Subject: Arms for our hire fleet

Hello,

We hire out automation to small metalworking shops, and we need a six-axis industrial robot arm for loading machines. Hirers work our units hard, knock them about and send them on to the next site. We want 100 a year and can pay about €38,000 each, without the control cabinet.

The arm must handle 15 kg including the gripper. The load's centre may lie up to 150 mm in front of the tool face and 100 mm off its axis, and snatched starts put 300 N on that face. We need at least 1,200 mm from the base's turning axis to the tool face, 270 degrees of swing about the base, a quarter turn in 1.5 s, and repeat positioning within 0.5 mm. Our grippers fit ISO 9409-1-50-4-M6 and need air and 24 V within reach on the arm.

For the van, it must fold to under 1.8 m high and weigh no more than 300 kg. Our floors have M16 anchors in two rows 400 mm apart; within a row they stand 590 mm apart at some sites and 690 mm at others.

We keep our cabinets. Each has three DC servo amplifiers of 165 V, 7.3 A and three of 60 V, 6.5 A, plus 24 V at 4 A, and ends in a size 24 B rectangular connector. All six amplifiers give twice their current for short peaks. Air comes at 6 bar through G1/4.

Shops are indoors, dusty, with some oil mist. If power fails, the arm must stay where it is, and our people must be able to free one joint at a time. A runaway program must not wreck a joint or its cables at the end of travel. Any motor must come out on site without a main joint being opened.

The builder is a general machine shop with a jobbing foundry nearby. It cannot write off dies at this volume, and two fitters do all the assembly.

Regards,
Fleet purchasing

# The design

**What 15 kg at full stretch asks for**

The shoulder decides the size of everything. I put the shoulder axis 136 mm out from the waist axis and 716 mm above the floor, with a 570 mm link and a forearm 490 mm long, offset 75 mm. The load's centre can then hang 1.400 m from the shoulder: 15 × 9.81 × 1.400 = 206 Nm. I estimate the moving arm at 85 kg with its centre 0.46 m out, which adds 384 Nm. So the shoulder must hold about 590 Nm, and about twice that in a 1 g snatch.

The cabinet's larger amplifiers suit a disc-armature DC servo of 3.2 Nm at 3,000 rpm. Placed straight on a 120:1 reducer, it gives 3.2 × 120 = 384 Nm even without losses, which is too little. A toothed belt of 20 to 50 teeth ahead of the reducer makes the ratio 300:1. At about 70% efficiency that is 670 Nm and 60 degrees/s, with twice the torque for short peaks. The belt also lets the motor lie beside the joint, so the joint stays narrow.

The waist and elbow take the same motor with a 20 to 40 tooth belt and 100:1, for 450 Nm at 90 degrees/s. The elbow sees 15 × 9.81 × 0.858 = 126 Nm from the load and about 66 Nm from the forearm, so it has plenty in hand. The price aim settles the rest: all three axes share one reducer cartridge. It holds a size 50 strain-wave set, an 80 × 120 × 16 crossed-roller bearing, an output hub and seals. One set of drawings and jigs then serves 300 cartridges a year.

Each motor has a spring-applied brake. At the shoulder, 6 Nm × 300 = 1,800 Nm holds the arm when power fails. The flexspline's eight M12 screws carry that by friction: 8 × 70 kN × 0.12 × 0.030 m = 2,016 Nm. Dowels with 0.1 mm of room back them up in a crash.

**Standing it on the floor**

If the shoulder brake grabs at full stretch, the base sees 1,800 Nm plus 100 kg × 2 × 9.81 × 0.136 m, about 2.1 kNm. The cartridge's own bearing, about 100 mm in mean diameter, would take that as a 21 kN couple. A four-point slewing ring with a 446 mm race takes it as 4.7 kN, so the turntable sits on a ring. Two bearings on one axis would fight each other, so the reducer drives the table through a tube and a 2 mm steel flex plate, stiff in torsion and soft in tilt.

The base is a welded S235 frame, 480 mm square, on two channel rails. The ring's seat and the reducer's seat are faced in one set-up after welding, so weld distortion does not matter.

**A fork for the link**

A one-sided link would carry the forearm about 130 mm off its own middle. With 60 kg beyond the elbow in a 1 g snatch, that is 60 × 19.6 × 0.13 = 153 Nm of twist, and belt and cables would share one room. I use two cheeks joined by a bridge. The near cheek is hollow and holds the elbow belt; the far one is an open tray for the harness. The harness only crosses the belt's room, and one thin switch lead runs beside the belt, tied clear of it. The elbow motor hangs between them and slides out sideways, its pulley passing through a hatch, so neither cheek comes off.

The price is elbow travel. The arm swings into the fork and has 120 degrees, and it never quite straightens. At its straightest, the wrist pivot is 1,038 mm from the shoulder, so the tool face reaches 136 + 1,038 + 198 = 1,372 mm, against 1,400 mm for a straight arm.

**Keeping motors out of the wrist**

A wrist motor weighs 3.3 kg and is 132 mm across without its terminal box. Three of them at the wrist pivot would load the elbow with 9.9 × 9.81 × 0.49 = 48 Nm and make the head too bulky for a machine's door. I put all three behind the elbow, where they help to balance the forearm. Bend and flange are driven through concentric shafts, mitre gears and side belts.

The reducers come last in each train, so they divide the gears' backlash. Each pair has 0.16 mm at 20 mm radius, or 0.46 degrees. Two pairs ahead of the bend's 120:1 leave 0.008 degrees, or 0.03 mm at the tool face.

Each wrist motor gives 1 Nm. Roll and bend run at 120:1 for 80 Nm; the flange runs at 80:1 for 45 Nm. The load's centre lies up to 362 mm from the bend axis, which is 53 Nm at rest and 300 N × 0.362 = 109 Nm in a snatch, against a 160 Nm peak. The flange sees 15 Nm.

**Castings, plate and bar**

At 100 a year, sand patterns pay and dies do not. The cheeks, bridge, shoulder housing, arm housing, forearm and hood are A356 castings with 1.1 degrees of draft on most walls and 3 mm of stock on the main machined faces. Most round pieces are turned, and flat covers are laser-cut aluminium. Motors, reducers, belts, pulleys, bearings and mitre gears are bought.

**Cables and ends of travel**

The harness enters through the 24 B connector, lies in a loose loop round the waist tube, rises through the shoulder housing and crosses to the link in a 30-link steel chain. It enters the arm through the hollow elbow drum. None of the arm's own wiring passes the roll joint, so roll and flange wind up nothing but the gripper's own hose and cable. Waist, shoulder, elbow and bend end on urethane buffers 1 to 5 degrees beyond their working ranges. Limit switches on the first three cut the drives. A box on the arm's back offers air and 24 V to the gripper.

**Building and servicing**

The fitters build cartridges, turntable, near cheek and forearm on the bench, then stack them from the floor up. The elbow's bearing carrier and the shoulder trunnion are tightened only once both cheeks are on, so the bearings line themselves up. All six motors come out without opening a main joint. A closed bracket would tie the roll motor to the long shafts, and the forearm would have to be drawn out first. So the bracket has an 18 mm slot below its bearing. It draws 7.5 mm back off the bearing, which stays on the roll tube, and lifts off with the motor over the 15 mm tube inside.

**Check against the brief**

- 15 kg and 300 N: the wrist and elbow have margin. The shoulder is not shown: it needs 590 of 670 Nm on estimated weights, but 206 + 384 × 269 / 235 = 646 Nm if the arm shares the excess mass below. The arm's weight and centre must be taken from the model before release, and the arm lightened if need be; to be tested at full stretch.
- Reach: met, 1,372 mm.
- Swing: met, 320 degrees.
- Quarter turn: about 1.3 s, taking 900 Nm peak on an estimated 150 kg m²; to be tested.
- Repeat positioning: to be tested.
- Tool face, air and 24 V on the arm: met. The gripper's hose runs outside the wrist and needs slack, and the 24 V line gives 0.5 A, shared with the lamp and switches.
- Folded height: met, 1,614 mm.
- Mass: my budget is 235 kg, but the pieces as drawn add up to about 269 kg. Both are under 300 kg; to be weighed. Any excess in the arm eats the shoulder's margin.
- Anchors: met, with 18 mm holes at 590 and 690 mm in rails 400 mm apart.
- Connector: the size 24 B housing fits. The brief does not give the cabinets' insert, so the buyer must confirm its 108 pins and their layout.
- Supplies: met. The six brakes take 2.5 A of the 4 A, and the switches, lamp and tool socket 0.5 A. The encoders need 5 V at 0.9 A, which the cabinets do not give, so a converter beside the brake board makes it from about 0.25 A at 24 V. That is 3.25 A in all. A G1/4 socket, not a hose nipple, takes the site's air ahead of the regulator.
- Holding on power failure: met; all six motors have brakes: 1,800 Nm for 590 at the shoulder, 1,200 for 192 at the elbow, 180 for 53 at roll and bend, 120 for 15 at the flange.
- Freeing single joints: met only with a release box, which is not in the model yet. Each brake has its own release input on the arm. The brief lists no release buttons on the cabinets, and a power cut takes their 24 V. So a fused 24 V battery box with six hold-to-run buttons comes with each arm, and plugs into the base connector in the cabinet's place. A freed shoulder or elbow lets the arm fall, so it must be slung first. A freed wrist joint lets the gripper swing down, so that must be propped or taken off.
- Dust and oil mist: reducers have lip seals; to be tested. The terminal strip and brake board stand open in the base and need a closed cover.
- Hard hire use: not shown; the torque ratings and life of reducers, bearings, belts and motor brushes must be worked out.
- Runaway: the buffers are in place, their effect to be tested. The waist brings 150 × 1.57² / 2 = 185 J to one buffer, so what it and its stop can take must be calculated first. No stop keeps the arm's tail off the turntable or a bent wrist off the link. Only the controller does. Roll and flange have no stops either, so a runaway there can tear the gripper's hose. This need is missed. Roll and flange each need a buffered stop, which leaves them less than a full turn. Buffers must also guard the turntable and the link, at places still to be worked out and tested.
- Motor change: met. The cable chain must be moved aside for the shoulder motor, and the roll belt slipped off its motor's pulley. The brakes are in the motors, so the arm must first reach forward and hang from a hoist or forklift, in a sling round the forearm at least 200 mm ahead of the elbow. At full stretch the estimated 590 and 192 Nm put 590 / 0.77 = 766 N and 192 / 0.2 = 960 N on it. A 500 kg sling, which comes with each arm, carries five times that. For the elbow motor the forearm must stand about square to the link, as at full stretch the arm's tail blocks the motor's way out. A joint that stops elsewhere is freed and brought there on the hoist. The sling does not hold the wrist, so the gripper must come off before a wrist motor does.
- Price: not costed; to be quoted against €38,000 before release. The shared cartridge and motors, sand castings and laser-cut covers serve it.

Three more weak spots stay open, and the buyer has yet to say whether they suit his fleet. A new roll belt means drawing out the forearm and its long shafts. The far wrist cover must be shut before the elbow passes 70 degrees, so its open position must be moved. After a motor change, or a crash that slips a joint, that axis must be zeroed again.

The model below still lacks the release box, the terminals' cover, a clear open position for the far wrist cover, the stops for roll and flange and the buffers that guard the turntable and the link. I hold back its release until it has them.

design.py (build123d, millimetres) builds the pieces and their assembly, and ends with product, the parts list, where each made piece names the folder of its shop programs. Its other words: bodies: what moves as one, the first standing still; joins: how the copies of a body hold; joints: a tree, each at 0 in the pose drawn; loops: pins that close a linkage; couples: gears, screws, belts and cables; cables: drawn only; order: each copy with the way it comes from, and how far; show: about six seconds of the product at work; stands: false if it is held, hung or bolted down; mounted: what a wall, door or bench holds; yearly: how many are made in a year; spec: the ratings, loads, sizes and flows of such a product; drives: what moves each axis; tools: tool points with their payload; tolerances: datums, sizes and fits that matter, by piece. Part 1 of 6:

FILE: design.py
"""Six-axis jointed-arm robot, 15 kg payload: disc servos, toothed belts and strain-wave reducers."""

import math
from collections import namedtuple
from contextlib import contextmanager
from functools import cache

from build123d import *


def polar(radius, angle, centre=(0, 0)):
    return centre[0] + radius * math.cos(math.radians(angle)), centre[1] + radius * math.sin(math.radians(angle))


def bolt_circle(d, count, start=0, centre=(0, 0)):
    return [polar(d / 2, start + k * 360 / count, centre) for k in range(count)]


def both(*points):
    """Each point and its mirror image across the first axis."""
    return [(u, v * side) for u, v in points for side in (1, -1)]


def centres(belt):
    """The distance between the two pulleys of a belt."""
    free = belt.length - belt.pitch * (belt.small + belt.large) / 2
    step = belt.pitch * (belt.large - belt.small) / math.pi
    return (free + math.sqrt(free**2 - 2 * step**2)) / 4


# ---------------------------------------------------------------- Axes and pose
SHOULDER = (136, 716)  # out from the waist axis, above the floor
LINK, LINK_ANGLE = 570, 136
FOREARM, FOREARM_OFFSET, ARM_ANGLE = 490, 75, 53
TOOL_FACE, BEND_ANGLE = 198, -90
WAIST_RANGE, SHOULDER_RANGE, ELBOW_RANGE, BEND_RANGE = [-160, 160], [0, 130], [-48, 72], 110
WAIST_STOP, SHOULDER_REAR_STOP, ELBOW_STOPS, BEND_STOP = 163, -5, (-50, 74), 111  # where the buffers touch
BUFFER, SMALL_BUFFER = (30, 25), (25, 15)  # across, high

# ---------------------------------------------------------------- Fits and standards
PLAY, LARGE_PLAY, TIGHT = 0.04, 0.12, 0.01  # off a pilot; off a large one; on a bearing journal (k6), off its seat (M7)
LEAD_IN, DRAFT, STOCK = 0.5, 1.1, 3
PITCH = {3: 0.5, 4: 0.7, 5: 0.8, 6: 1, 8: 1.25, 10: 1.5, 12: 1.75}  # ISO 261
CLEAR = {3: 3.4, 4: 4.5, 5: 5.5, 6: 6.6, 8: 9, 10: 11, 12: 13.5}  # ISO 273
HEAD = {3: 5.5, 4: 7, 5: 8.5, 6: 10, 8: 13, 10: 16, 12: 18}  # ISO 4762
WASHER = {8: (8.4, 16, 1.6), 12: (13, 24, 2.5)}  # ISO 7089
SOCKET = {3: 2.5, 4: 3, 5: 4, 6: 5, 8: 6, 10: 8, 12: 10}
KEY, KEY_LENGTH, KEY_DEPTH = 6, 22, 3.5  # DIN 6885 for a 19 shaft
GROMMET = 14  # the hole for a cable grommet
SMALL_KEY, SMALL_KEY_LENGTH, SMALL_KEY_DEPTH = 3, 12, {10: 1.8, 15: 1.2, 20: 1.2}  # DIN 6885 for a 10 shaft; shallower in the tubes
CIRCLIPS = {10: (9.6, 1, 1.8), 19: (18, 1.2, 2.5), 20: (19, 1.2, 2.6)}  # DIN 471: groove, thickness and width
SLIP = 0.02  # a bought H7 hub on an h6 shaft; a bearing's ring that slides into its seat (H7) or onto its journal (g6)
DOWEL_PLAY = 0.1  # on the hole for a dowel's free end, where a pilot or a first dowel already places the piece
DOWEL_ZONE = 0.025  # the position tolerance of a pilot and of the dowel beside it that is tight at both ends
CLAMP_GAP = 0.3  # a retainer stands so far off its housing, so that its screws press on the bearing's ring
NIP = 0.03  # a hub's journal is faced so much shorter than its measured ring

# ---------------------------------------------------------------- Belts, reducers and bearings
Belt = namedtuple("Belt", "pitch width length small large")
WAIST_BELT, SHOULDER_BELT, ELBOW_BELT = Belt(10, 25, 1140, 20, 40), Belt(10, 25, 980, 20, 50), Belt(10, 25, 920, 20, 40)
ROLL_BELT, BEND_BELT, FLANGE_BELT = Belt(5, 12, 320, 30, 36), Belt(5, 12, 510, 30, 36), Belt(5, 12, 590, 30, 30)
CORD = {10: 1.85, 5: 0.85}  # pitch diameter less outside diameter, DIN 7721
TOOTH_GAP, TOOTH_FLANK = {10: (6.02, 2.6), 5: (2.96, 1.25)}, 25  # DIN 7721 form SE: width at the rim, depth; angle of a flank
PULLEY_BACK, PULLEY_WIDTH, SHOULDER_RIM_SHIFT = -26, 28, 11
SMALL_PULLEY_WIDTH, SMALL_PULLEY_SCREW = 16, 9

Wave = namedtuple("Wave", "size d width circle screw count length cup boss boss_t bore boss_circle boss_screw shaft cam hub collar")
WAVE_50 = Wave(50, 170, 26, 150, 8, 12, 64, 127, 80, 8, 40, 60, 12, 19, 22, 36, 2)
WAVE_32 = Wave(32, 110, 14, 100, 5, 8, 44, 82, 52, 5, 26, 40, 8, 20, 12, 32, 4)
WAVE_25 = Wave(25, 85, 10, 75, 4, 8, 37, 64, 40, 6, 20, 30, 6, 10, 10, 22, 2)
WAVE_HUB = 10
# A flexspline's eight screws hold 2000, 330 and 200 Nm by friction (0.12); dowels back them up on the main axes and the bend
BOSS_DOWELS = {50: (8, bolt_circle(66, 4, 45)), 25: (3, bolt_circle(34, 4, 45))}
REDUCERS = {"Main": (WAVE_50, 100, 3200), "Shoulder": (WAVE_50, 120, 3200), "Roll": (WAVE_32, 100, 890),
            "Bend": (WAVE_25, 100, 420), "Flange": (WAVE_25, 80, 420)}  # sizes, ratio, grams

BEARINGS = {"6000": (10, 26, 8), "6002": (15, 32, 9), "6800": (10, 19, 5), "6804": (20, 32, 7), "6900": (10, 22, 6),
            "6013": (65, 100, 18), "16004": (20, 42, 8), "16009": (45, 75, 10), "61815": (75, 95, 10), "61918": (90, 125, 18),
            "RB5013": (50, 80, 13), "RB8016": (80, 120, 16), "RB11012": (110, 135, 12)}
BEARING_GRAMS = {"6013": 440, "16004": 50, "16009": 170, "61815": 150, "61918": 590, "RB5013": 270, "RB8016": 700, "RB11012": 400}

# ---------------------------------------------------------------- Base
FRAME, FRAME_TOP, TOP_PLATE = 480, 395, 12
RING_FACING, DECK_FACING, POST_VENTS = 1.5, 1, both((-177, 177), (177, 177))  # both seats are faced in one set-up after welding
POST, TUBE_WALL, TAPPED_WALL, TUBE_CORNER = 80, 3, 5, 6
POST_AT, BEAM_LENGTH = (FRAME - POST) / 2, FRAME - 2 * POST
BEAM, BEAM_AT, SILL = (40, 60), 214, 163
RAIL, RAIL_WALL, RAIL_LENGTH = (80, 45), 6, 750
SKID_TOP, POST_TOP = RAIL[1] + POST, FRAME_TOP + RING_FACING - TOP_PLATE
RAIL_BOLTS, SKID_SLEEVE, SKID_SLEEVE_WALL = [(-100, 0), (100, 0)], 21.3, 3.6
ANCHORS = [(x, 0) for x in (-345, -295, 295, 345)]
DECK_TOP, DECK = 185, 8
DECK_OUTLINE = [(-545, -82, 10), (-250, -158, 30), (125, -158, 10), (125, 158, 10), (-250, 158, 30), (-545, 82, 10)]
WEB, WEB_Y, WEB_KNEE, WEB_SLANT, WEB_RUN = 5, 148, -250, 15, 235
WEB_HEIGHT = DECK_TOP - DECK - SKID_TOP
WEB_END = polar(WEB_RUN, 180 - WEB_SLANT, (WEB_KNEE, -WEB_Y))
SOCKET_AT, SOCKET_DROP, SOCKET_CUTOUT, SOCKET_SCREWS = 80, 22, (112, 35), both((-65, 16), (65, 16))  # size 24 B housing, EN 175301-801
SOCKET_BOX, SOCKET_BOX_SCREWS, WEB_HOLE = 20, [(-58, 12), (58, 12)], [(-36, 0, 12), (36, 0, 12)]
FEED_HOLE, FEED_GROMMET, EARTH_SCREW = (-232, -102), 40, (-160, -40)
PAN_SCREWS, GUARD_PAN_SCREWS = both((-275, 118), (-440, 72)), both((-90, 125), (90, 125))
PAN_TOP, PAN_SPACER = SKID_TOP - 4, 10
PANEL, PANEL_Y, PANEL_TOP, PANEL_WIDTH = 4, -166, 292, 316
TERMINAL_Z, TERMINALS, TERMINAL_PITCH, TERMINAL_SCREWS = 252, 42, 6, [(-138, 0), (138, 0)]
BOARD, BOARD_SCREWS, SPACER = (110, 60), both((-50, 25), (50, 25)), 10
CONVERTER, CONVERTER_AT, CONVERTER_SCREWS = (40, 60, 11), 96, [(0, -25), (0, 25)]
BOARD_SUPPLY, BRAKE_OUTPUTS = (-32, 22), [(15 * k - 41, -20) for k in range(6)]
HARNESS_AT, HARNESS_SCREW = (-96, -196, 184), 17
LOOP_TRAY_D, LOOP_TRAY_FRONT, LOOP_POST, LOOP_LEVEL, LOOP_CLAMP = 372, -112, 130, 334, (-143, -78)
LOOP_POSTS, DRIVER_HOLE = [(-110, 100), (105, 95), (105, -85), (-135, -15)], 11  # too small for a finger
LUG, LUG_HEIGHTS, LUG_EYE = 36, (176, 338), [(19, 0)]
AIR_AT, AIR_BRACKET, AIR_SCREWS, REGULATOR_SCREWS = (-200, 345), 6, [(0, -42), (0, 28)], [(-18, 0), (18, 0)]
SWITCH_SHELF, SWITCH_AT, SHELF_SCREWS = 364, 302, 22
SLEW_OUTSIDE, SLEW_RACE, SLEW_BORE, SLEW_RING = 555, 446, 384, 39
SLEW_SCREWS, SLEW_SINK = bolt_circle(410, 12, 15), 14

# ---------------------------------------------------------------- Turntable
TABLE_D, TABLE_BOTTOM, TABLE_TOP = 520, 440, 460
TABLE_BOLTS = bolt_circle(480, 12, -33)[:-1]  # the duct stands on the twelfth place
TUBE_D, TUBE_BORE, TUBE_SCREWS, TUBE_PILOT, TUBE_WINDOW = 96, 79, bolt_circle(114, 8, 22.5), 90, 344
TUBE_FLANGE, CABLE_WINDOW = 14, 44
FLEX_PLATE, FLEX_SCREWS, TABLE_BORE, TABLE_RECESS = 2, bolt_circle(270, 8, 22.5), 134, (230, 11)
STOP_BAR, STOP_BAR_SPAN, STOP_BAR_SCREWS, WAIST_BUFFER_AT = (20, 40), (126, 188), [(0, 147), (0, 177)], (162, 415)
STOP_BLOCK_SPAN = (140, 186)
STOP_BLOCK, STOP_BLOCK_SCREWS, TONGUE = 32, [(0, -178), (0, -158)], [(-60, -200, 0), (60, -200, 0), (18, -140, 8), (-18, -140, 8)]
HOUSING_HALF, HOUSING_WALL, SHOULDER_DRUM, MOTOR_DRUM = 80, 7, 117, 106
HOUSING_SCREWS, HOUSING_INNER_SCREWS, HOUSING_DOWELS = both((-160, 52), (160, 52)), both((-70, 58), (70, 58)), [(-125, 0), (125, 0)]
SHOULDER_MOTOR_ANGLE = 23.5
SHOULDER_MOTOR = polar(centres(SHOULDER_BELT), 180 + SHOULDER_MOTOR_ANGLE, SHOULDER)
LID_D, LID_CIRCLE = 240, 186
DUCT_LEFT, DUCT_RIGHT, DUCT_TOP, DUCT_NOSE, DUCT_CHEEK = 55, 150, 578, 243, 170
DUCT_SCREWS, DUCT_INLET = [(88, 105), (122, 105), (80, 155)], (100, 505)
BUFFER_AT = (555, 118)  # height, and distance from the middle plane
STOP_POST, STOP_POST_SCREWS = 40, [(7, 0), (-10, 0)]
MOTOR_OUTLET = (-50, 497)
TRUNNION_SCREWS = bolt_circle(44, 4, 45)
TABLE_CAMS = (231, 261)
WAIST_DOGS, WAIST_DOG = (166, -166), (20, 40, 18)  # angles of their flats on the table's rim; high, long and thick
SWITCH_ANGLE, SWITCH_SCREWS = 224.5, [(0, -10), (0, 10)]
SWITCH_FACE, SHOULDER_DOG_LEVEL, SHOULDER_DOG_LEAD = 8, 118, 5.5  # the active face; degrees from the range's end to a dog's middle
SHOULDER_SWITCH = polar(145, SWITCH_ANGLE, SHOULDER)
CAM, CAM_RADIUS = (24, 14, 12), 246

# ---------------------------------------------------------------- Main motors and reducer cartridge, from the mounting face
MOTOR_D, MOTOR_BODY, MOTOR_RING, MOTOR_PILOT, MOTOR_CIRCLE = 210, 80, 90, 95, 188
WAIST_BOX_ANGLE, SHOULDER_BOX_ANGLE, ELBOW_HOOD, MOTOR_PLUG = 235, 138, 156, 15
OUTPUT_FACE, FLEXSPLINE_FACE, ROLLER_FACE = 84, 52, 56
CARTRIDGE_PILOT, CARTRIDGE_FLANGE, CARTRIDGE_CIRCLE = 178, 16, 194
SEAL_RING_SCREWS, HUB_DOWELS, HUB_WALL = bolt_circle(135, 12), bolt_circle(70, 4), 12
SEAL_RING_FACE = 73.8
INPUT_CAP_BACK, INPUT_BEARING = -25, -21
GENERATOR_END = FLEXSPLINE_FACE - WAVE_50.length + 2 + WAVE_50.cam + WAVE_HUB  # a circlip here takes the wave generator's thrust

# ---------------------------------------------------------------- Link arm: x from shoulder to elbow, z toward the chain
CHEEK_IN, CHEEK_OUT, FAR_RIM, CHEEK_WALL = 95, 165, 155, 7
CHEEK_OUTLINE = [(0, 0, 126), (508, -156, -60), (LINK, 0, 107), (508, 156, -60), (104, 156, -60)]
HORN, HORN_OUT = [(17, -100, 4), (48, -190, 7), (142, -100, 4)], 140
DOME_AT, DOME_D, DOME_HEIGHT = (366, -60), 60, 7
ELBOW_MOTOR_ANGLE = -3.5
ELBOW_MOTOR = polar(centres(ELBOW_BELT), 180 + ELBOW_MOTOR_ANGLE, (LINK, 0))
ELBOW_MOTOR_SCREWS = bolt_circle(MOTOR_CIRCLE, 4, 45 + ELBOW_MOTOR_ANGLE, ELBOW_MOTOR)
REDUCER_BOSSES = bolt_circle(CARTRIDGE_CIRCLE, 8, 22.5, (LINK, 0))[2:6]  # the cartridge's screws that end in the belt room
TIE_BOLTS, BRIDGE_DOWELS = [(138, -26), (132, -90), (346, -72), (392, 8)], [(180, -90), (368, -48)]
TIE_BOLT_SINK = 2  # the spot faces for their heads
BRIDGE_WAY = (152, -60)
BRIDGE_BACK, BRIDGE_SCREW = [(132, -90, 20), (312, -85, 18)], (305, -73)
HATCH, HATCH_SLOT, HATCH_SCREWS = (112, 64), 76, [(-48, 0), (48, 0)]
CARRIER_BORE, CARRIER_FLANGE, CARRIER_BACK, CARRIER_SCREWS = 138, 164, -115, bolt_circle(151, 6, 30)
LIMIT_RADIUS, LIMIT_ANGLE, LIMIT_CAM_LEAD, LIMIT_PAD = 106, 178, 8.5, -77  # the elbow's limit switch and its cams
TYPE_PLATE = (396, 432, -18, 31)
COVER_SCREWS = [(-116, 0), (-20, 114), (-20, -114), (150, -107), (235, -102), (395, -94), (555, -94), (667, 0), (555, 96), (380, 86), (180, 86)]
AIR_OUTLET, LAMP_OUTLET = (300, -60), (270, -60)
FLAG = [(135, -92, 4), (250, -88, 4), (256, -131, 4), (212, -197, 6), (126, -141, 6)]
GUARD_SCREWS = [(420, -86), (475, -86)]
CONDUIT_D, CONDUIT_WALL, CONDUIT_START, CONDUIT_LENGTH, CONDUITS = 16, 3, 380, 190, [(-136, -140), (-122, -121)]
ELBOW_RING_D, ELBOW_RING, ELBOW_RING_CIRCLE = 214, 12, 200
ELBOW_RING_SCREWS = [polar(ELBOW_RING_CIRCLE / 2, angle) for angle in (75, 180, 315)]
SENSOR_ANGLE, SENSOR_AT, SENSOR_LUG, SENSOR_LEAD = 201, (119, 0), 5, 140
ELBOW_COVER_PIVOT = 127  # each round cover hangs aside on one of its screws
SHOULDER_COVER_D, SHOULDER_COVER_CIRCLE, SHOULDER_COVER_PIVOT, SHOULDER_COVER_SWING = 166, 154, -124, 79
SHOULDER_DOGS = [Rot(0, 0, SWITCH_ANGLE - LINK_ANGLE + turn) * Pos(125.6, 0, SHOULDER_DOG_LEVEL) * Rot(0, 90, 0)
                 for turn in (SHOULDER_RANGE[0] - SHOULDER_DOG_LEAD, SHOULDER_RANGE[1] + SHOULDER_DOG_LEAD)]
TIE_MOUNT_AT = (432, -68)
BELT_ROOM = [(0, 0, 119), (LINK - 4, 0, 85), (104, 156, -67)]
SWITCH_LEAD_D, LEAD_MOUNT = 3, (13, 4)  # the elbow switch's lead; its tie mounts, across and high
LEAD_RUNS, LEAD_RADIUS, LEAD_ANGLES = (260, 430), 78, (-90, -60)  # the mounts along the belt room's wall, and round the pulley
CHAIN_PITCH, CHAIN_DEPTH, CHAIN_WIDTH, CHAIN_PLANE = 22, 40, 44, 172
CHAIN_FOOT, CHAIN_HEADING, CHAIN_END = (38, 563), 130, 20
CHAIN_TURNS = [0] * 11 + [-3, -9] + [-12] * 10 + [-11, -10, -9, -7, -3, -2, 0]
CHAIN_LIMITS, CHAIN_LOCK = (-18, 6), 22  # how far a pin turns; the pin that joins the chain's two runs
CHAIN_BOX_SCREWS, CHAIN_BOX_WAY, TONGUE_SCREWS = [(82, 0), (30, 19)], (55, 0), [(36, 9), (36, 32)]

# ---------------------------------------------------------------- Upper arm: x along the forearm from the elbow
ARM_HALF, ARM_WALL, ARM_TOP, ARM_NOSE, NOSE_D = 78, 6, 168, 131, 176
ARM_REAR = [(-330, 186, 12), (-455, 172, 20), (-482, 152, 20), (-482, 50, 20), (-468, 12, 22), (-385, 10, 45)]
ARM_TAIL, ARM_BELLY, ARM_WAIST = -502, -118, -28
ARM_FRONT = [(-333, -23, 18), (-281, ARM_WAIST - 60, -60), (-162, ARM_WAIST - 60, -60), (0, 0, 120), (122, 0, 12), (122, 150, 12),
             (75, 151, 20), (-311, 176, -5)]
ARM_ROOM = [(-304, -12, 12), (-162, ARM_WAIST - 60, -66), (0, 0, 114), (104, 30, 12), (104, 144, 12), (60, 148, 12), (-304, 148, 12)]
WINDOW = [(-333, 180, 10), *[(x, y, r - 8) for x, y, r in ARM_REAR[1:]], (-333, -23, 10)]
PLATE_SCREWS, PLATE_FACE, PLATE = [(-335, 178), (-455, 173), (-422, -6), (-335, -21)], 50, 8
PLATE_BOSSES, GEARBOX_SCREWS = [(-328, 185), (-460, 182), (-424, -16), (-329, -29)], both((-336, 29))
PLATE_DOWELS, GEARBOX_DOWELS, TAIL_OPENING = [(-464, 168), (-431, -3)], both((-336, 16)), 72
MOTOR_FLANGE_D, MOTOR_FLANGE_BOSS, MOTOR_FLANGE_RIM, MOTOR_FLANGE_SCREWS = 153, 130, 5, bolt_circle(142, 4)
RIB, BEAD = [(-2, 0, 152), (128, 150, 6)], [(-316, 18, 2.5), (-150, 18, 2.5)]
ELBOW_CAMS, ELBOW_CAM_RADIUS = (80, 94, 108), 122
DRUM_FACE, DRUM_SCREWS, DRUM_WINDOW = -80, bolt_circle(120, 8, 22.5), -36
BEND_MOTOR_X, FLANGE_MOTOR_X, GEARBOX_ENDS, GEARBOX_HEIGHT = -425, -413, (-467, -319), 70
ROLL_MOTOR_X, BRACKET, BRACKET_SCREWS = -190, 16, both((-180, 60))
ROLL_PULLEY_X = -165
PLUG_AT, COUPLER_AT, COUPLER_ANGLE, PLATE_CABLE_HOLE = (-388, 160), (-352, 12), 58, (-345, 130)
HOOD_ENDS, HOOD_ARCH, HOOD_WALL, HOOD_SCREWS, HOOD_BOSS = (-313, 78), 72.5, 4.5, both((-290, 72.5), (0, 72.5)), 14
HOOD_SLOPE, HOOD_FRONT, HOOD_SEAM, HOOD_TOP_SCREWS = 9, (75, 12), -178, [(-229, 0), (-273, 0)]
HOOD_MOTOR = FOREARM_OFFSET + centres(ROLL_BELT) - ARM_TOP
TRAY, TRAY_SCREWS, BOX_AT, BOX_SCREWS = (228, 80, 15), [(-110, 0), (-200, 0)], -42, [(-32, 0), (32, 0)]
ROLL_FACE, ROLL_FLEXSPLINE, ROLL_BEARING = 162, 129, 132
ROLL_PAD, ROLL_CLAMP, ROLL_CLAMP_SCREWS, ROLL_SEAL = 84, 7, bolt_circle(100, 12, 15), 153
ROLL_INPUT_BEARING, HOLDER_D, HOLDER_BACK, HOLDER_SCREWS = 76, 56, 68, bolt_circle(44, 4, 45)
COLLAR_D, COLLAR_FRONT, COLLAR_SCREWS = 180, 166, bolt_circle(162, 8, 22.5)
SMALL_MOTOR_D, SMALL_MOTOR_BODY, SMALL_MOTOR_LENGTH, SMALL_MOTOR_SCREWS = 124, 58, 112, bolt_circle(72, 4, 45)

# ---------------------------------------------------------------- Mitre gears and their quills, from the cone apex
MITRE_MODULE, MITRE_TEETH, MITRE_BACKLASH = 2, 20, 0.16
MITRE_FRONT, MITRE_SCREW, MITRE_BACK, BACK_CONE = 13, 28, 34, [(42, 19), (34, 23)]
MITRE_KEY, MITRE_BOSS = 24, {10: 14, 15: 20}  # the boss at a gear's back bears on its bearing's inner ring only
MITRE_HUB, MITRE_FLANK = 28, (-2.5, -1.5, 0.3, 2.3)  # heights on a flank, from root to tip
QUILL_D, QUILL_FACE, QUILL_FLANGE, QUILL_SCREWS = 48, 62, 70, bolt_circle(58, 4, 45)
SHAFT_D, MIDDLE_TUBE_D, ROLL_TUBE_D, SHAFT_WALL, SLEEVE = 10, 15, 20, 2, 60
MIDDLE_TUBE_END = 4  # it stands out of its gears, so that the bushes' seats end before the key seats begin
SIDE_PULLEY, MOTOR_KEY = 80, MITRE_KEY - PLATE_FACE - PLATE

# ---------------------------------------------------------------- Forearm and head, from the wrist pivot
FOREARM_BACK, FOREARM_HALF, FOREARM_STEP, FORK_ROOT, FORK_GAP, FORK_END = ROLL_FACE - FOREARM, 58, -264, -92, 47, 66
FOREARM_SCREWS, FOREARM_DOWEL = both((25, 50), (-25, 50)), [(50, 0)]
BEND_QUILL_X, FLANGE_QUILL_X = -centres(BEND_BELT), -centres(FLANGE_BELT)
BELT_COVER = [(-254, -34, 8), (-66, -72, -30), (0, 0, FORK_END), (-66, 72, -30), (-254, 34, 8)]
BELT_COVER_TOP, PAD_END, BELT_COVER_SCREWS = 102, -143, both((-253, 32)) + [(-80, 0)]
GAUGE_AT, RIB_SCREW_AT = (-206, 0), (-298, 0)
IDLER_X, IDLER_THROW, IDLER_POST = -115, 4, 23.5
WRIST_RING_D, WRIST_RING, WRIST_RING_CIRCLE, WRIST_COVER_D = 120, 8, 110, 124
WRIST_COVER_PIVOT, WRIST_RING_SCREWS = 141, bolt_circle(WRIST_RING_CIRCLE, 3, 60)
BEND_FLEXSPLINE, SLEEVE_SCREWS = 33, bolt_circle(99, 12)
HEAD_HALF, HEAD_R, HEAD_FACE = 46, 53, 76
RIBBED_END, RING_END, CAP_END, ADAPTER_END = 103, 122, 145, 172
HEAD_CIRCLE, FLANGE_FLEXSPLINE, ADAPTER_SCREWS = 98, 111, bolt_circle(44, 4, 45)
TOOL_D, TOOL_CIRCLE, TOOL_RECESS = 63, 50, 31.5  # ISO 9409-1-50-4-M6
TOOL_DOWEL, ADAPTER_DOWEL = [(TOOL_CIRCLE / 2, 0)], [(21, 0)]
HEAD_CAP_BACK, HEAD_CAP_HOLES = RING_END + CLAMP_GAP, 12
BEND_ZERO, FLANGE_ZERO, ZERO_PIN = [(45, 0)], [polar(45, 22.5)], 4  # a gauge pin passes both links where the axis stands at zero
BEND_PAD = -80

SIDE, FLIP, ALONG = Rot(90, 0, 0), Rot(180, 0, 0), Rot(0, 90, 0)
ON_FLOOR, FROM_TOP = (Align.CENTER, Align.CENTER, Align.MIN), (Align.CENTER, Align.CENTER, Align.MAX)


def idler_at(belt, shift=0):
    """Where a wrist belt's idler stands, turned back until it just touches the inside of the belt."""
    small, large = pulley_d(belt.pitch, belt.small) / 2, pulley_d(belt.pitch, belt.large) / 2
    return IDLER_X, round(large + (large - small) * IDLER_X / centres(belt) - BEARINGS["6804"][1] / 2 + shift, 2)


def arm_on_link(elbow):
    return Pos(LINK, 0) * Rot(0, 0, ARM_ANGLE - LINK_ANGLE - elbow)


def lead_mounts():
    """The tie mounts that keep the elbow switch's lead off the belt: those on the belt room's flat wall, and those on the input cap."""
    (_, _, rear), (run, _, front), _ = BELT_ROOM
    floor, cap = CHEEK_IN + CHEEK_WALL, CHEEK_IN - INPUT_CAP_BACK
    wall = Rot(0, 0, -math.degrees(math.acos((rear - front) / run))) * Pos(rear, 0, floor) * Rot(0, -90 - DRAFT, 0)
    return ([wall * Pos(cap + LEAD_MOUNT[1] + SWITCH_LEAD_D / 2 - floor, along) for along in LEAD_RUNS],
            [Pos(LINK, 0, cap) * Rot(0, 0, angle) * Pos(LEAD_RADIUS, 0) for angle in LEAD_ANGLES])


def chain_frames():
    """A frame at each pin of the cable chain, from the duct to the link arm."""
    frames = [Pos(*CHAIN_FOOT) * Rot(0, 0, CHAIN_HEADING) * Pos(CHAIN_END, 0)]
    for turn in CHAIN_TURNS:
        frames.append(frames[-1] * Pos(CHAIN_PITCH, 0) * Rot(0, 0, turn))
    return frames


WALL_MOUNTS, CAP_MOUNTS = lead_mounts()
CHAIN = chain_frames()
CHAIN_ON_LINK = (Pos(*SHOULDER) * Rot(0, 0, LINK_ANGLE)).inverse() * CHAIN[-1]
WEB_FACE = Pos(WEB_KNEE, -WEB_Y) * Rot(0, 0, -WEB_SLANT) * Pos(-SOCKET_AT, -WEB / 2) * SIDE
SENSOR_FRAME = Pos(LINK, 0) * Rot(0, 0, ELBOW_COVER_PIVOT + SENSOR_ANGLE)
SWITCH_FRAME = Pos(*SHOULDER_SWITCH) * Rot(0, 0, SWITCH_ANGLE)
RIM_FACES = [Rot(0, 0, angle) * Pos(TABLE_D / 2 - 1, 0, (TABLE_TOP - TABLE_BOTTOM) / 2) * ALONG for angle in WAIST_DOGS]
# One elbow buffer meets the arm's waist, the other its collar
ELBOW_BUFFERS = [arm_on_link(angle) * Pos(x, y - BUFFER[1]) * Rot(-90, 0, 0)
                 for angle, x, y in zip(ELBOW_STOPS, (-170, COLLAR_FRONT - 12), (ARM_WAIST, FOREARM_OFFSET - COLLAR_D / 2))]
BEND_BUFFERS = [side * Rot(0, 0, -BEND_STOP) * Pos(60, -HEAD_R - SMALL_BUFFER[1]) * Rot(-90, 0, 0) for side in (Pos(), FLIP)]
LIMIT_AT = polar(LIMIT_RADIUS, LIMIT_ANGLE, (LINK, 0))
LIMIT_CAMS = [LIMIT_ANGLE + LINK_ANGLE - ARM_ANGLE + end + math.copysign(LIMIT_CAM_LEAD, end) for end in ELBOW_RANGE]
HATCH_FACE = Pos(ELBOW_MOTOR[0], 96, CHEEK_IN - STOCK) * Rot(DRAFT - 90, 0, 0) * Pos(0, -4 - HATCH[1] / 2)
HOOD_TOP = Pos(HOOD_FRONT[0], 0, HOOD_FRONT[1]) * Rot(0, HOOD_SLOPE, 0)


# ================================================================ Sketches
def around(circles, grow=0):
    """The outline that runs anticlockwise round circles (x, y, r); a negative r is a hollow, 0 a sharp corner."""
    circles = [(x, y, r + grow) for x, y, r in circles]
    pairs = list(zip(circles, circles[1:] + circles[:1]))
    normals = [math.degrees(math.atan2(b[1] - a[1], b[0] - a[0]) - math.acos((a[2] - b[2]) / math.dist(a[:2], b[:2]))) for a, b in pairs]
    with BuildSketch() as sketch:
        with BuildLine():
            for (a, b), before, after in zip(pairs, normals[-1:] + normals, normals):
                if a[2]:
                    sweep_angle = (after - before) % 360 - 360 * (a[2] < 0)
                    ThreePointArc(*[polar(a[2], before + sweep_angle * k / 2, a) for k in range(3)])
                Line(polar(a[2], after, a), polar(b[2], after, b))
        make_face()
    return sketch.sketch


def corners(points):
    """The circles that round the corners (x, y, r) of an anticlockwise polygon."""
    circles = []
    for before, here, after in zip(points[-1:] + points, points, points[1:] + points[:1]):
        a, b = [(Vector(p[:2]) - Vector(here[:2])).normalized() for p in (before, after)]
        centre = Vector(here[:2]) + (a + b) * here[2] / a.cross(b).length
        circles.append((centre.X, centre.Y, math.copysign(here[2], b.cross(a).Z)))
    return circles


def oblong(x0, x1, y0, y1, r=0):
    return corners([(x0, y0, r), (x1, y0, r), (x1, y1, r), (x0, y1, r)])


def disc(d, centre=(0, 0)):
    with BuildSketch() as sketch:
        with Locations(centre):
            Circle(d / 2)
    return sketch.sketch


def moved(frame, points):
    return [tuple((frame * Pos(*p)).position)[:2] for p in points]


# ================================================================ Faces to work from: a plane, and which way is out
def top(z):
    return Plane.XY.offset(z), 1


def under(z):
    return Plane.XY.offset(z), -1


def ahead(x):
    return Plane.YZ.offset(x), 1


def behind(x):
    return Plane.YZ.offset(x), -1


def upper(y):
    return Plane.XZ.offset(-y), -1


def lower(y):
    return Plane.XZ.offset(-y), 1


def mouths(side, points):
    plane, out = side
    return [plane.location * Pos(*p) * (FLIP if out < 0 else Pos()) for p in points]


# ================================================================ Features; each acts on the open BuildPart
features = []  # the feature tree of the pieces built so far
CENTRE = [(0, 0)]


def note(kind, **sizes):
    features.append(dict(kind=kind, **sizes))


def turned(profile, edge=LEAD_IN, at=Pos(), mode=Mode.ADD):
    """Revolves (diameter, z) corners, listed anticlockwise; square outside corners get a lead-in chamfer."""
    points, outline = [Vector(d / 2, z) for d, z in profile], []
    for before, here, after in zip(points[-1:] + points, points, points[1:] + points[:1]):
        a, b = before - here, after - here
        size = min(edge, a.length / 2.5, b.length / 2.5)
        square = here.X and size and min(a.length, b.length) > 0.9 and abs(a.dot(b)) < 1e-9 and b.cross(a).Z > 0
        outline += [here + a.normalized() * size, here + b.normalized() * size] if square else [here]
    with BuildSketch(Plane(at * SIDE)) as section:
        Polygon(*outline, align=None)
    revolve(section.sketch, Axis.Z.located(at), mode=mode)
    note("turned", outline=[(p.X, p.Y) for p in outline])


def ring(bore_d, d, z0, z1, edge=LEAD_IN, **how):
    turned([(bore_d, z0), (d, z0), (d, z1), (bore_d, z1)], edge, **how)


def slab(sketch, z0, z1, mode=Mode.ADD):
    extrude(Pos(0, 0, z0) * sketch, z1 - z0, dir=(0, 0, 1), mode=mode)
    note("slab" if mode == Mode.ADD else "window", sketch=sketch, z0=z0, z1=z1)


def block(x0, x1, y0, y1, z0, z1, r=0, mode=Mode.ADD):
    slab(around(oblong(x0, x1, y0, y1, r)), z0, z1, mode)


def square_tube(w, h, length, wall=TUBE_WALL):
    with BuildSketch() as section:
        RectangleRounded(w, h, TUBE_CORNER)
        RectangleRounded(w - 2 * wall, h - 2 * wall, TUBE_CORNER - wall, mode=Mode.SUBTRACT)
    extrude(section.sketch, length)


def folded(line, t, width):
    """A bent strip: its middle runs through the points of line, and it stands width wide about z = 0."""
    r, points = math.ceil(1.3 * t), [Vector(p) for p in line]
    ways = [(b - a).normalized() for a, b in zip(points, points[1:])]
    right, left = [], []
    for p, a, b in zip(points, ways[:1] + ways, ways + ways[-1:]):
        shift, turn = Vector(a.Y + b.Y, -a.X - b.X) * t / 2 / (1 + a.dot(b)), a.cross(b).Z
        right.append((*tuple(p + shift)[:2], turn and r + t * (turn > 0)))
        left.append((*tuple(p - shift)[:2], turn and r + t * (turn < 0)))
    extrude(around(corners(right + left[::-1])), width / 2, both=True)
    note("folded", line=line, t=t, r=r, width=width)


def drafted(circles, z0, z1, widest, grow=0, edge=(0, 0), draft=DRAFT):
    """A cast body between z0 and z1 that draws both ways from the level widest; edge: radii at z0 and z1."""
    levels = sorted({z0, z1, min(max(widest, z0), z1)})
    sizes = [grow - abs(z - widest) * math.tan(math.radians(draft)) for z in levels]
    outlines = [around(circles, g) if len(circles) > 1 else disc(2 * (circles[0][2] + g), circles[0][:2]) for g in sizes]
    with BuildPart() as body:
        loft([Pos(0, 0, z) * outline for z, outline in zip(levels, outlines)], ruled=True)
        for end, radius in zip((0, -1), edge):
            if radius:
                fillet(body.faces().sort_by(Axis.Z)[end].edges(), radius)
    return body.part


def bosses(points, r, z0, z1, widest, **how):
    return [drafted([(*p, r)], z0, z1, widest, **how) for p in points]


def sink(places, d, depth):
    with Locations(*places):
        Cylinder(d / 2, depth, align=FROM_TOP, mode=Mode.SUBTRACT)


def drilled(side, points, d, depth, through=True, reamed=False, **how):
    sink(mouths(side, points), d, depth)
    note("hole", places=mouths(side, points), d=d, depth=depth, through=through, reamed=reamed, **how)


def dowelled(side, points, d, depth):
    """Blind H7 holes, drilled 2 deeper than they are reamed."""
    sink(mouths(side, points), d - 0.2, depth + 2)
    drilled(side, points, d, depth, through=False, reamed=True)


def dowel_pair(side, points, d, depth):
    """Through holes for two dowels: the first places the piece, the second only clocks it."""
    for place, play in zip(points, (0, DOWEL_PLAY)):
        drilled(side, [place], d + play, depth, reamed=True)


def match_reamed(side, points, d, depth):
    """Blind H7 holes, drilled and reamed through the mating piece."""
    drilled(side, points, d, depth, through=False, reamed=True, together=True)


def tapped(side, points, m, depth, through=False, run_out=3):
    """A blind hole is drilled run_out pitches deeper than its thread."""
    sink(mouths(side, points), m, depth)
    if not through:
        sink(mouths(side, points), round(m - PITCH[m] + 0.01, 1), depth + run_out * PITCH[m])
    note("hole", places=mouths(side, points), d=m, depth=depth, through=through, tap=m, run_out=run_out)


def counterbored(side, points, m, depth, sunk=None):
    """Clearance holes for cap screws, whose heads bear at sunk below the face."""
    sunk = sunk or m + 0.5
    sink(mouths(side, points), CLEAR[m], depth)
    sink(mouths(side, points), HEAD[m] + 1, sunk)
    note("hole", places=mouths(side, points), d=CLEAR[m], depth=depth, through=True)
    note("counterbore", places=mouths(side, points), d=HEAD[m] + 1, depth=sunk)


def countersunk(side, points, m, depth):
    d = round(2.24 * m + 0.05, 1)  # ISO 10642
    sink(mouths(side, points), CLEAR[m], depth)
    with Locations(*mouths(side, points)):
        Cone(0, d / 2, d / 2, align=FROM_TOP, mode=Mode.SUBTRACT)
    note("hole", places=mouths(side, points), d=CLEAR[m], depth=depth, through=True, countersink=d)


def bored(side, centre, d, depth, lead_in=LEAD_IN):
    sink(mouths(side, [centre]), d, depth)
    if lead_in:
        with Locations(*mouths(side, [centre])):
            Cone(d / 2 - lead_in, d / 2 + lead_in, 2 * lead_in, align=FROM_TOP, mode=Mode.SUBTRACT)
    note("bore", places=mouths(side, [centre]), d=d, depth=depth, lead_in=lead_in)


def slotted(side, start, end, width, depth, count=1):
    """A round-ended slot, or count of them round the face's origin."""
    plane, out = side
    with BuildSketch(plane) as sketch:
        with PolarLocations(0, count):
            add(around([(*start, width / 2), (*end, width / 2)]))
    extrude(sketch.sketch, depth, dir=plane.z_dir * -out, mode=Mode.SUBTRACT)
    note("slot", places=mouths(side, [start, end]), d=width, depth=depth, count=count)


def pocketed(side, sketch, depth):
    plane, out = side
    extrude(plane * sketch, depth, dir=plane.z_dir * -out, mode=Mode.SUBTRACT)
    note("pocket", places=mouths(side, CENTRE), sketch=plane * sketch, depth=depth)


def faced(side):
    plane, out = side
    split(bisect_by=plane, keep=Keep.BOTTOM if out > 0 else Keep.TOP)
    note("face", places=mouths(side, CENTRE))


def recessed(side, d, depth):
    """A shallow round seat about an opening."""
    sink(mouths(side, CENTRE), d, depth)
    note("seat", places=mouths(side, CENTRE), d=d, depth=depth)


def key_seat(z):
    run = (KEY_LENGTH - KEY) / 2
    pocketed(ahead(WAVE_50.shaft / 2 + 0.5), around([(0, z - run, KEY / 2), (0, z + run, KEY / 2)]), KEY_DEPTH + 0.5)


def small_key_seat(d, z, side=1):
    run = (SMALL_KEY_LENGTH - SMALL_KEY) / 2
    face = ahead(d / 2 + 0.5) if side > 0 else behind(-d / 2 - 0.5)
    slotted(face, (0, z - run), (0, z + run), SMALL_KEY, SMALL_KEY_DEPTH[d] + 0.5)


def keyway(z0, z1, d=WAVE_50.shaft):
    width, proud = (KEY, 2.8) if d == WAVE_50.shaft else (SMALL_KEY, SMALL_KEY - SMALL_KEY_DEPTH[d] + 0.2)  # DIN 6885
    reach = d / 2 + proud
    with Locations((reach / 2, 0, z0)):
        Box(reach, width, z1 - z0, align=ON_FLOOR, mode=Mode.SUBTRACT)


def circlip_groove(d, z, way=1):
    """The groove for a circlip that lies on the side way of z."""
    root, t, _ = CIRCLIPS[d]
    z0, z1 = sorted((z - 0.1 * way, z + t * way))
    ring(root, d + 1, z0, z1, 0, mode=Mode.SUBTRACT)
    note("groove", d=root, z0=z0, z1=z1)


def boss_screws(wave):
    return bolt_circle(wave.boss_circle, 8, 22.5)


def spline_screws(wave):
    return bolt_circle(wave.circle, wave.count, 180 / wave.count)


def hub_face(side, centre=(0, 0)):
    """Bolt and dowel holes for the output hub of a main reducer."""
    drilled(side, moved(Pos(*centre), boss_screws(WAVE_50)), CLEAR[WAVE_50.boss_screw], HUB_WALL)
    dowelled(side, moved(Pos(*centre), HUB_DOWELS), 8 + DOWEL_PLAY, 8)


def pulley_d(pitch, teeth):
    return round(pitch * teeth / math.pi - CORD[pitch], 2)


def pulley_teeth(pitch, teeth, z0, z1):
    (width, depth), r, lean = TOOTH_GAP[pitch], pulley_d(pitch, teeth) / 2, math.tan(math.radians(TOOTH_FLANK))
    with BuildSketch(Plane.XY.offset(z0)) as gaps:
        with PolarLocations(0, teeth):
            Polygon(*both((r - depth, width / 2 - depth * lean), (r + 1, -width / 2 - lean)), align=None)
    extrude(gaps.sketch, z1 - z0, dir=(0, 0, 1), mode=Mode.SUBTRACT)


# ================================================================ Base
def make_floor_rail():
    with BuildPart() as part:
        with BuildSketch(Plane.YZ):
            Rectangle(*RAIL, align=(Align.CENTER, Align.MIN))
            with Locations((0, RAIL_WALL)):
                Rectangle(RAIL[0] - 2 * RAIL_WALL, RAIL[1], align=(Align.CENTER, Align.MIN), mode=Mode.SUBTRACT)
        extrude(amount=RAIL_LENGTH / 2, both=True)
        drilled(under(0), ANCHORS, 18, RAIL_WALL)  # M16 anchors
        drilled(under(0), RAIL_BOLTS, CLEAR[12], RAIL_WALL)
    return part.part


def make_skid():
    with BuildPart() as part:
        square_tube(POST, POST, FRAME)
        drilled(upper(POST / 2), [(0, FRAME / 2 + x) for x, _ in RAIL_BOLTS], SKID_SLEEVE + 0.2, POST)
    return part.part


def make_skid_sleeve():
    with BuildPart() as part:  # welded through both walls, it keeps a rail bolt from crushing the skid
        ring(SKID_SLEEVE - 2 * SKID_SLEEVE_WALL, SKID_SLEEVE, 0, POST, 0)
    return part.part


def make_skid_cap():
    half = POST / 2 - 1
    with BuildPart() as part:
        block(-half, half, -half, half, 0, TUBE_WALL, TUBE_CORNER - 1)
    return part.part


def make_rear_post():
    with BuildPart() as part:
        square_tube(POST, POST, POST_TOP - SKID_TOP)
    return part.part


def make_front_post():
    with BuildPart() as part:
        square_tube(POST, POST, POST_TOP - SKID_TOP, TAPPED_WALL)
        tapped(lower(-POST / 2), [(0, z - SKID_TOP) for z in LUG_HEIGHTS], 5, TAPPED_WALL, through=True)
        tapped(behind(-POST / 2), [(y, AIR_AT[1] + z - SKID_TOP) for y, z in AIR_SCREWS], 5, TAPPED_WALL, through=True)
    return part.part


def make_beam():
    with BuildPart() as part:
        square_tube(*BEAM, BEAM_LENGTH)
    return part.part


def make_top_plate():
    with BuildPart() as part:
        block(-FRAME / 2, FRAME / 2, -FRAME / 2, FRAME / 2, 0, TOP_PLATE, TUBE_CORNER)
        with BuildSketch(mode=Mode.PRIVATE) as opening:
            Circle(SLEW_BORE / 2 - 2)
            add(around(corners(TONGUE)), mode=Mode.SUBTRACT)
        slab(opening.sketch, 0, TOP_PLATE, Mode.SUBTRACT)
        tapped(top(TOP_PLATE), SLEW_SCREWS + STOP_BLOCK_SCREWS, 10, TOP_PLATE, through=True)
        drilled(top(TOP_PLATE), POST_VENTS, 6, TOP_PLATE)
        recessed(top(TOP_PLATE), SLEW_RACE + 2, RING_FACING)
    return part.part


def make_deck():
    motor = (-centres(WAIST_BELT), 0)
    with BuildPart() as part:
        with BuildSketch(mode=Mode.PRIVATE) as outline:
            add(around(corners(DECK_OUTLINE)))
            with Locations(FLEX_SCREWS[0], FLEX_SCREWS[-1]):
                Circle(DRIVER_HOLE / 2, mode=Mode.SUBTRACT)
        slab(outline.sketch, 0, DECK)
        drilled(top(DECK), FLEX_SCREWS[1:-1], DRIVER_HOLE, DECK)  # a straight driver reaches the flex plate's screws
        slab(disc(MOTOR_PILOT + 6, motor), 0, DECK, Mode.SUBTRACT)
        slab(disc(FEED_GROMMET, FEED_HOLE), 0, DECK, Mode.SUBTRACT)
        recessed(top(DECK), 214, DECK_FACING)
        bored(top(DECK - DECK_FACING), (0, 0), CARTRIDGE_PILOT, DECK - DECK_FACING)
        tapped(top(DECK), bolt_circle(CARTRIDGE_CIRCLE, 8, 22.5) + bolt_circle(MOTOR_CIRCLE, 4, 0, motor), 8, DECK, through=True)
        tapped(top(DECK), PAN_SCREWS + GUARD_PAN_SCREWS + LOOP_POSTS, 5, DECK, through=True)
        tapped(top(DECK), [EARTH_SCREW], 6, DECK, through=True)
    return part.part


def make_web():
    with BuildPart() as part:
        folded([(FRAME / 2 - TUBE_CORNER, -WEB_Y), (WEB_KNEE, -WEB_Y), WEB_END, (WEB_END[0], -0.5)], WEB, WEB_HEIGHT)
        pocketed((Plane(WEB_FACE), 1), around(WEB_HOLE), WEB)
        tapped((Plane(WEB_FACE), 1), SOCKET_BOX_SCREWS, 5, WEB, through=True)
    return part.part


def make_socket_box():
    x, y = SOCKET_CUTOUT[0] / 2, SOCKET_CUTOUT[1] / 2
    with BuildPart() as part:  # leads the cores from the web's hole down to the socket
        block(-72, 72, -SOCKET_DROP - 24, 24, 0, SOCKET_BOX, 4)
        pocketed(under(0), around(oblong(-48, 48, -24, 18, 9)), SOCKET_BOX - 4)
        pocketed(top(SOCKET_BOX), Pos(0, -SOCKET_DROP) * around(oblong(-x, x, -y, y, 3.5)), SOCKET_BOX - 4)
        counterbored(top(SOCKET_BOX), SOCKET_BOX_SCREWS, 5, SOCKET_BOX)
        tapped(top(SOCKET_BOX), moved(Pos(0, -SOCKET_DROP), SOCKET_SCREWS), 4, 10)
    return part.part


def make_guard_pan():
    """Built with y up. It closes the waist belt's room between the skids."""
    with BuildPart() as part:
        folded([(3 - BEAM_LENGTH / 2, PAN_TOP - 1), (118, PAN_TOP - 1), (118, DECK_TOP - DECK - 3)], 2, 2 * (WEB_Y - WEB))
        drilled(upper(PAN_TOP), GUARD_PAN_SCREWS, CLEAR[5], 2)
    return part.part

def make_belt_pan():
    x, y = WEB_END[0] - WEB / 2, -WEB_END[1]
    with BuildPart() as part:
        slab(around(corners([(x, -y, 12), (WEB_KNEE, -WEB_Y, 3), (WEB_KNEE, WEB_Y, 3), (x, y, 12)])), 0, 2)
        drilled(top(2), PAN_SCREWS, CLEAR[5], 2)
    return part.part


def make_pan_spacer():
    with BuildPart() as part:
        ring(PAN_SPACER - 4, PAN_SPACER, 0, DECK_TOP - DECK - PAN_TOP, 0)
    return part.part


def make_loop_tray():
    with BuildPart() as part:  # the harness's loop slides on it, fenced by the frame's beams
        with BuildSketch(mode=Mode.PRIVATE) as outline:
            Circle(LOOP_TRAY_D / 2)
            split(bisect_by=Plane.XZ.offset(-LOOP_TRAY_FRONT), keep=Keep.BOTTOM)
            fillet(outline.vertices(), 20)
        slab(outline.sketch, 0, 2)
        slab(disc(TUBE_D + 6), 0, 2, Mode.SUBTRACT)
        drilled(top(2), [p for p in FLEX_SCREWS if p[1] > LOOP_TRAY_FRONT], DRIVER_HOLE, 2)
        drilled(top(2), LOOP_POSTS, CLEAR[5], 2)
        drilled(top(2), [(LOOP_CLAMP[0] - HARNESS_SCREW, LOOP_CLAMP[1])], CLEAR[4], 2)
    return part.part


def make_terminal_panel():
    """Built with x toward the back of the frame and y up."""
    front, level = behind(PANEL_Y - PANEL / 2), SILL + PANEL / 2
    with BuildPart() as part:
        folded([(-BEAM_AT - 10, level), (PANEL_Y, level), (PANEL_Y, PANEL_TOP)], PANEL, PANEL_WIDTH)
        tapped(front, [(TERMINAL_Z, x) for x, _ in TERMINAL_SCREWS], 4, PANEL, through=True)
        tapped(upper(SILL + PANEL), [(HARNESS_AT[1] + HARNESS_SCREW, HARNESS_AT[0])], 4, PANEL, through=True)
        tapped(front, [(TERMINAL_Z + z, x) for x, z in BOARD_SCREWS + moved(Pos(CONVERTER_AT, 0), CONVERTER_SCREWS)], 3, PANEL, through=True)
    return part.part


def make_corner_lug():
    with BuildPart() as part:
        folded([(-20, 1.5), (20, 1.5), (20, 28)], 3, LUG)
        drilled(upper(3), CENTRE, CLEAR[5], 3)
        drilled(ahead(21.5), LUG_EYE, CLEAR[5], 3)
    return part.part


def make_air_bracket():
    with BuildPart() as part:
        block(-32, 32, -52, 72, 0, AIR_BRACKET, 4)
        countersunk(top(AIR_BRACKET), AIR_SCREWS, 5, AIR_BRACKET)
        tapped(top(AIR_BRACKET), REGULATOR_SCREWS, 5, AIR_BRACKET, through=True)
    return part.part


def make_switch_shelf():
    """Built with x outward from the waist axis and y up."""
    x, level = BEAM_AT + BEAM[0] / 2 + 2, SWITCH_SHELF - 2
    with BuildPart() as part:
        folded([(x, level - 32), (x, level), (SWITCH_AT + 10, level)], 4, 70)
        drilled(upper(SWITCH_SHELF), both((SWITCH_AT, SHELF_SCREWS)), CLEAR[5], 4)
    return part.part


def make_converter():
    width, height, depth = CONVERTER
    with BuildPart() as part:
        block(-width / 2, width / 2, -height / 2, height / 2, 0, depth, 3)
        drilled(top(depth), CONVERTER_SCREWS, CLEAR[3], depth)
    return part.part


def make_brake_board():
    with BuildPart() as part:
        block(-BOARD[0] / 2, BOARD[0] / 2, -BOARD[1] / 2, BOARD[1] / 2, 0, 1.6)
        drilled(top(1.6), BOARD_SCREWS, 3.2, 1.6)
    return part.part


# ================================================================ Reducer cartridge of axes 1 to 3
# The faces of the main cartridges are closed by O-rings, squeezed 25%. Sealant on the other reducers' faces and in all threads
# that lead into grease is not drawn
def make_reducer_housing():
    pilot, rim = CARTRIDGE_PILOT - LARGE_PLAY, SEAL_RING_FACE - CLAMP_GAP
    with BuildPart() as part:
        turned([(WAVE_50.d, -6), (pilot, -6), (pilot, 0), (210, 0), (210, CARTRIDGE_FLANGE), (176, CARTRIDGE_FLANGE), (176, 22), (168, 36), (148, 46),
                (148, rim), (120, rim), (120, ROLLER_FACE), (110, ROLLER_FACE), (110, 50), (131, 50), (131, 15.5), (137, 15.5), (137, 14), (WAVE_50.d, 14)])
        drilled(under(0), bolt_circle(CARTRIDGE_CIRCLE, 8, 22.5), CLEAR[8], CARTRIDGE_FLANGE)
        tapped(under(14), spline_screws(WAVE_50), 8, 17)
        tapped(top(rim), SEAL_RING_SCREWS, 4, 10)
    return part.part


def make_output_hub():
    pilot, seat, back, nose = WAVE_50.bore - PLAY, 80 + TIGHT, ROLLER_FACE + NIP, BEARINGS["6002"][1] + SLIP
    dowel_d, dowel_places = BOSS_DOWELS[WAVE_50.size]
    with BuildPart() as part:
        turned([(0, 55), (28, 55), (28, 53), (nose, 53), (nose, 44), (pilot, 44), (pilot, back), (seat, back), (seat, 72), (90, 72),
                (90, OUTPUT_FACE), (pilot, OUTPUT_FACE), (pilot, OUTPUT_FACE + 4), (0, OUTPUT_FACE + 4)])
        tapped(top(OUTPUT_FACE), boss_screws(WAVE_50), WAVE_50.boss_screw, OUTPUT_FACE - ROLLER_FACE, through=True)
        dowelled(top(OUTPUT_FACE), HUB_DOWELS, 8, 9)
        dowelled(under(back), dowel_places, dowel_d + DOWEL_PLAY, 9)
    return part.part


def make_seal_ring():
    with BuildPart() as part:
        turned([(110, 72), (120 - PLAY, 72), (120 - PLAY, SEAL_RING_FACE), (148, SEAL_RING_FACE), (148, 82), (110, 82)])
        counterbored(top(82), SEAL_RING_SCREWS, 4, 82 - SEAL_RING_FACE)
    return part.part


def boss_holes(wave, side, depth, dowels_too=True, play=0):
    drilled(side, boss_screws(wave), CLEAR[wave.boss_screw], depth)
    if dowels_too and wave.size in BOSS_DOWELS:
        d, points = BOSS_DOWELS[wave.size]
        drilled(side, points, d + play, depth, reamed=True)


def clamp_disc(wave, d, t):
    with BuildPart() as part:
        ring(wave.bore + 1, d, 0, t, 0.3)
        boss_holes(wave, top(t), t, wave == WAVE_50, DOWEL_PLAY)
    return part.part


def make_clamp_disc():
    return clamp_disc(WAVE_50, 90, ROLLER_FACE - FLEXSPLINE_FACE)


def make_input_cap():
    seat = BEARINGS["16004"][1] - TIGHT
    with BuildPart() as part:
        turned([(30, INPUT_CAP_BACK), (177, INPUT_CAP_BACK), (177, -8), (WAVE_50.d, -8), (WAVE_50.d, -12), (137, -12), (137, -13.5), (seat, -13.5),
                (seat, INPUT_BEARING), (30, INPUT_BEARING)])
        counterbored(under(INPUT_CAP_BACK), spline_screws(WAVE_50), 8, 13)
    return part.part


def make_input_shaft():
    seat, end, shoulder = WAVE_50.shaft - 0.02, PULLEY_BACK - PULLEY_WIDTH + 0.5, INPUT_BEARING + BEARINGS["16004"][2]
    with BuildPart() as part:
        turned([(0, end), (seat, end), (seat, PULLEY_BACK), (20 + TIGHT, PULLEY_BACK), (20 + TIGHT, shoulder), (23, shoulder), (23, -12),
                (seat, -12), (seat, GENERATOR_END + 3), (18.5, GENERATOR_END + 4), (18.5, 44), (15 + TIGHT, 44), (15 + TIGHT, 53), (0, 53)])
        circlip_groove(WAVE_50.shaft, GENERATOR_END)
        key_seat(PULLEY_BACK - PULLEY_WIDTH / 2)
        key_seat(5)
        tapped(under(end), CENTRE, 6, 16)
    return part.part


def make_motor_pulley():
    d, face = pulley_d(10, WAIST_BELT.small), PULLEY_BACK - PULLEY_WIDTH
    with BuildPart() as part:
        turned([(WAVE_50.shaft, face), (d, face), (d, PULLEY_BACK - 1), (70, PULLEY_BACK - 1), (70, PULLEY_BACK + 2), (40, PULLEY_BACK + 2),
                (40, -14), (WAVE_50.shaft, -14)])
        pulley_teeth(10, WAIST_BELT.small, face, PULLEY_BACK - 1)
        keyway(face, -14)
    return part.part


def make_pulley_flange():
    with BuildPart() as part:
        slab(disc(70), 0, 2)
        drilled(top(2), CENTRE, CLEAR[6], 2)
    return part.part


def make_reducer_pulley():
    d, face = pulley_d(10, WAIST_BELT.large), PULLEY_BACK - PULLEY_WIDTH
    with BuildPart() as part:
        ring(WAVE_50.shaft, d, face, PULLEY_BACK, 0.2)
        pulley_teeth(10, WAIST_BELT.large, face, PULLEY_BACK)
        drilled(under(face), bolt_circle(74, 6, 30), 25, PULLEY_WIDTH)
        drilled(under(face), bolt_circle(98, 2), 6.6, PULLEY_WIDTH)  # for the puller
        keyway(face, PULLEY_BACK)
    return part.part


def make_shoulder_pulley():
    d, seat = pulley_d(10, SHOULDER_BELT.large), PULLEY_BACK - PULLEY_WIDTH
    face, back = seat - SHOULDER_RIM_SHIFT, PULLEY_BACK - SHOULDER_RIM_SHIFT
    with BuildPart() as part:
        turned([(WAVE_50.shaft, seat), (140, seat), (140, face), (d, face), (d, back), (50, back), (50, PULLEY_BACK), (WAVE_50.shaft, PULLEY_BACK)], 0.2)
        pulley_teeth(10, SHOULDER_BELT.large, face, back)
        drilled(top(back), bolt_circle(100, 8, 22.5), 25, back - seat)
        keyway(seat, PULLEY_BACK)
    return part.part


# ================================================================ Turntable
def make_waist_tube():
    foot, seat, pilot = DECK_TOP - DECK_FACING + OUTPUT_FACE, TABLE_BOTTOM - FLEX_PLATE, TUBE_PILOT - LARGE_PLAY
    with BuildPart() as part:
        turned([(WAVE_50.bore, foot), (TUBE_D, foot), (TUBE_D, seat - TUBE_FLANGE), (132, seat - TUBE_FLANGE), (132, seat), (pilot, seat),
                (pilot, TABLE_BOTTOM + 2), (TUBE_BORE, TABLE_BOTTOM + 2), (TUBE_BORE, foot + HUB_WALL), (WAVE_50.bore, foot + HUB_WALL)])
        hub_face(under(foot))
        tapped(top(seat), TUBE_SCREWS, 10, TUBE_FLANGE, through=True)
        bored(behind(-TUBE_D / 2), (0, TUBE_WINDOW), CABLE_WINDOW, 18, lead_in=0)
    return part.part


def make_flex_plate():
    lobes = [circle for screw, hollow in zip(FLEX_SCREWS, bolt_circle(320, 8, 45)) for circle in ((*screw, 12), (*hollow, -40))]
    with BuildPart() as part:  # stiff in torsion, it gives to tilt and height between the slewing ring and the reducer's bearing
        slab(around(lobes), 0, FLEX_PLATE)
        slab(disc(TUBE_PILOT + 0.2), 0, FLEX_PLATE, Mode.SUBTRACT)
        drilled(top(FLEX_PLATE), TUBE_SCREWS, CLEAR[10], FLEX_PLATE)
        drilled(top(FLEX_PLATE), FLEX_SCREWS, CLEAR[6], FLEX_PLATE)
    return part.part
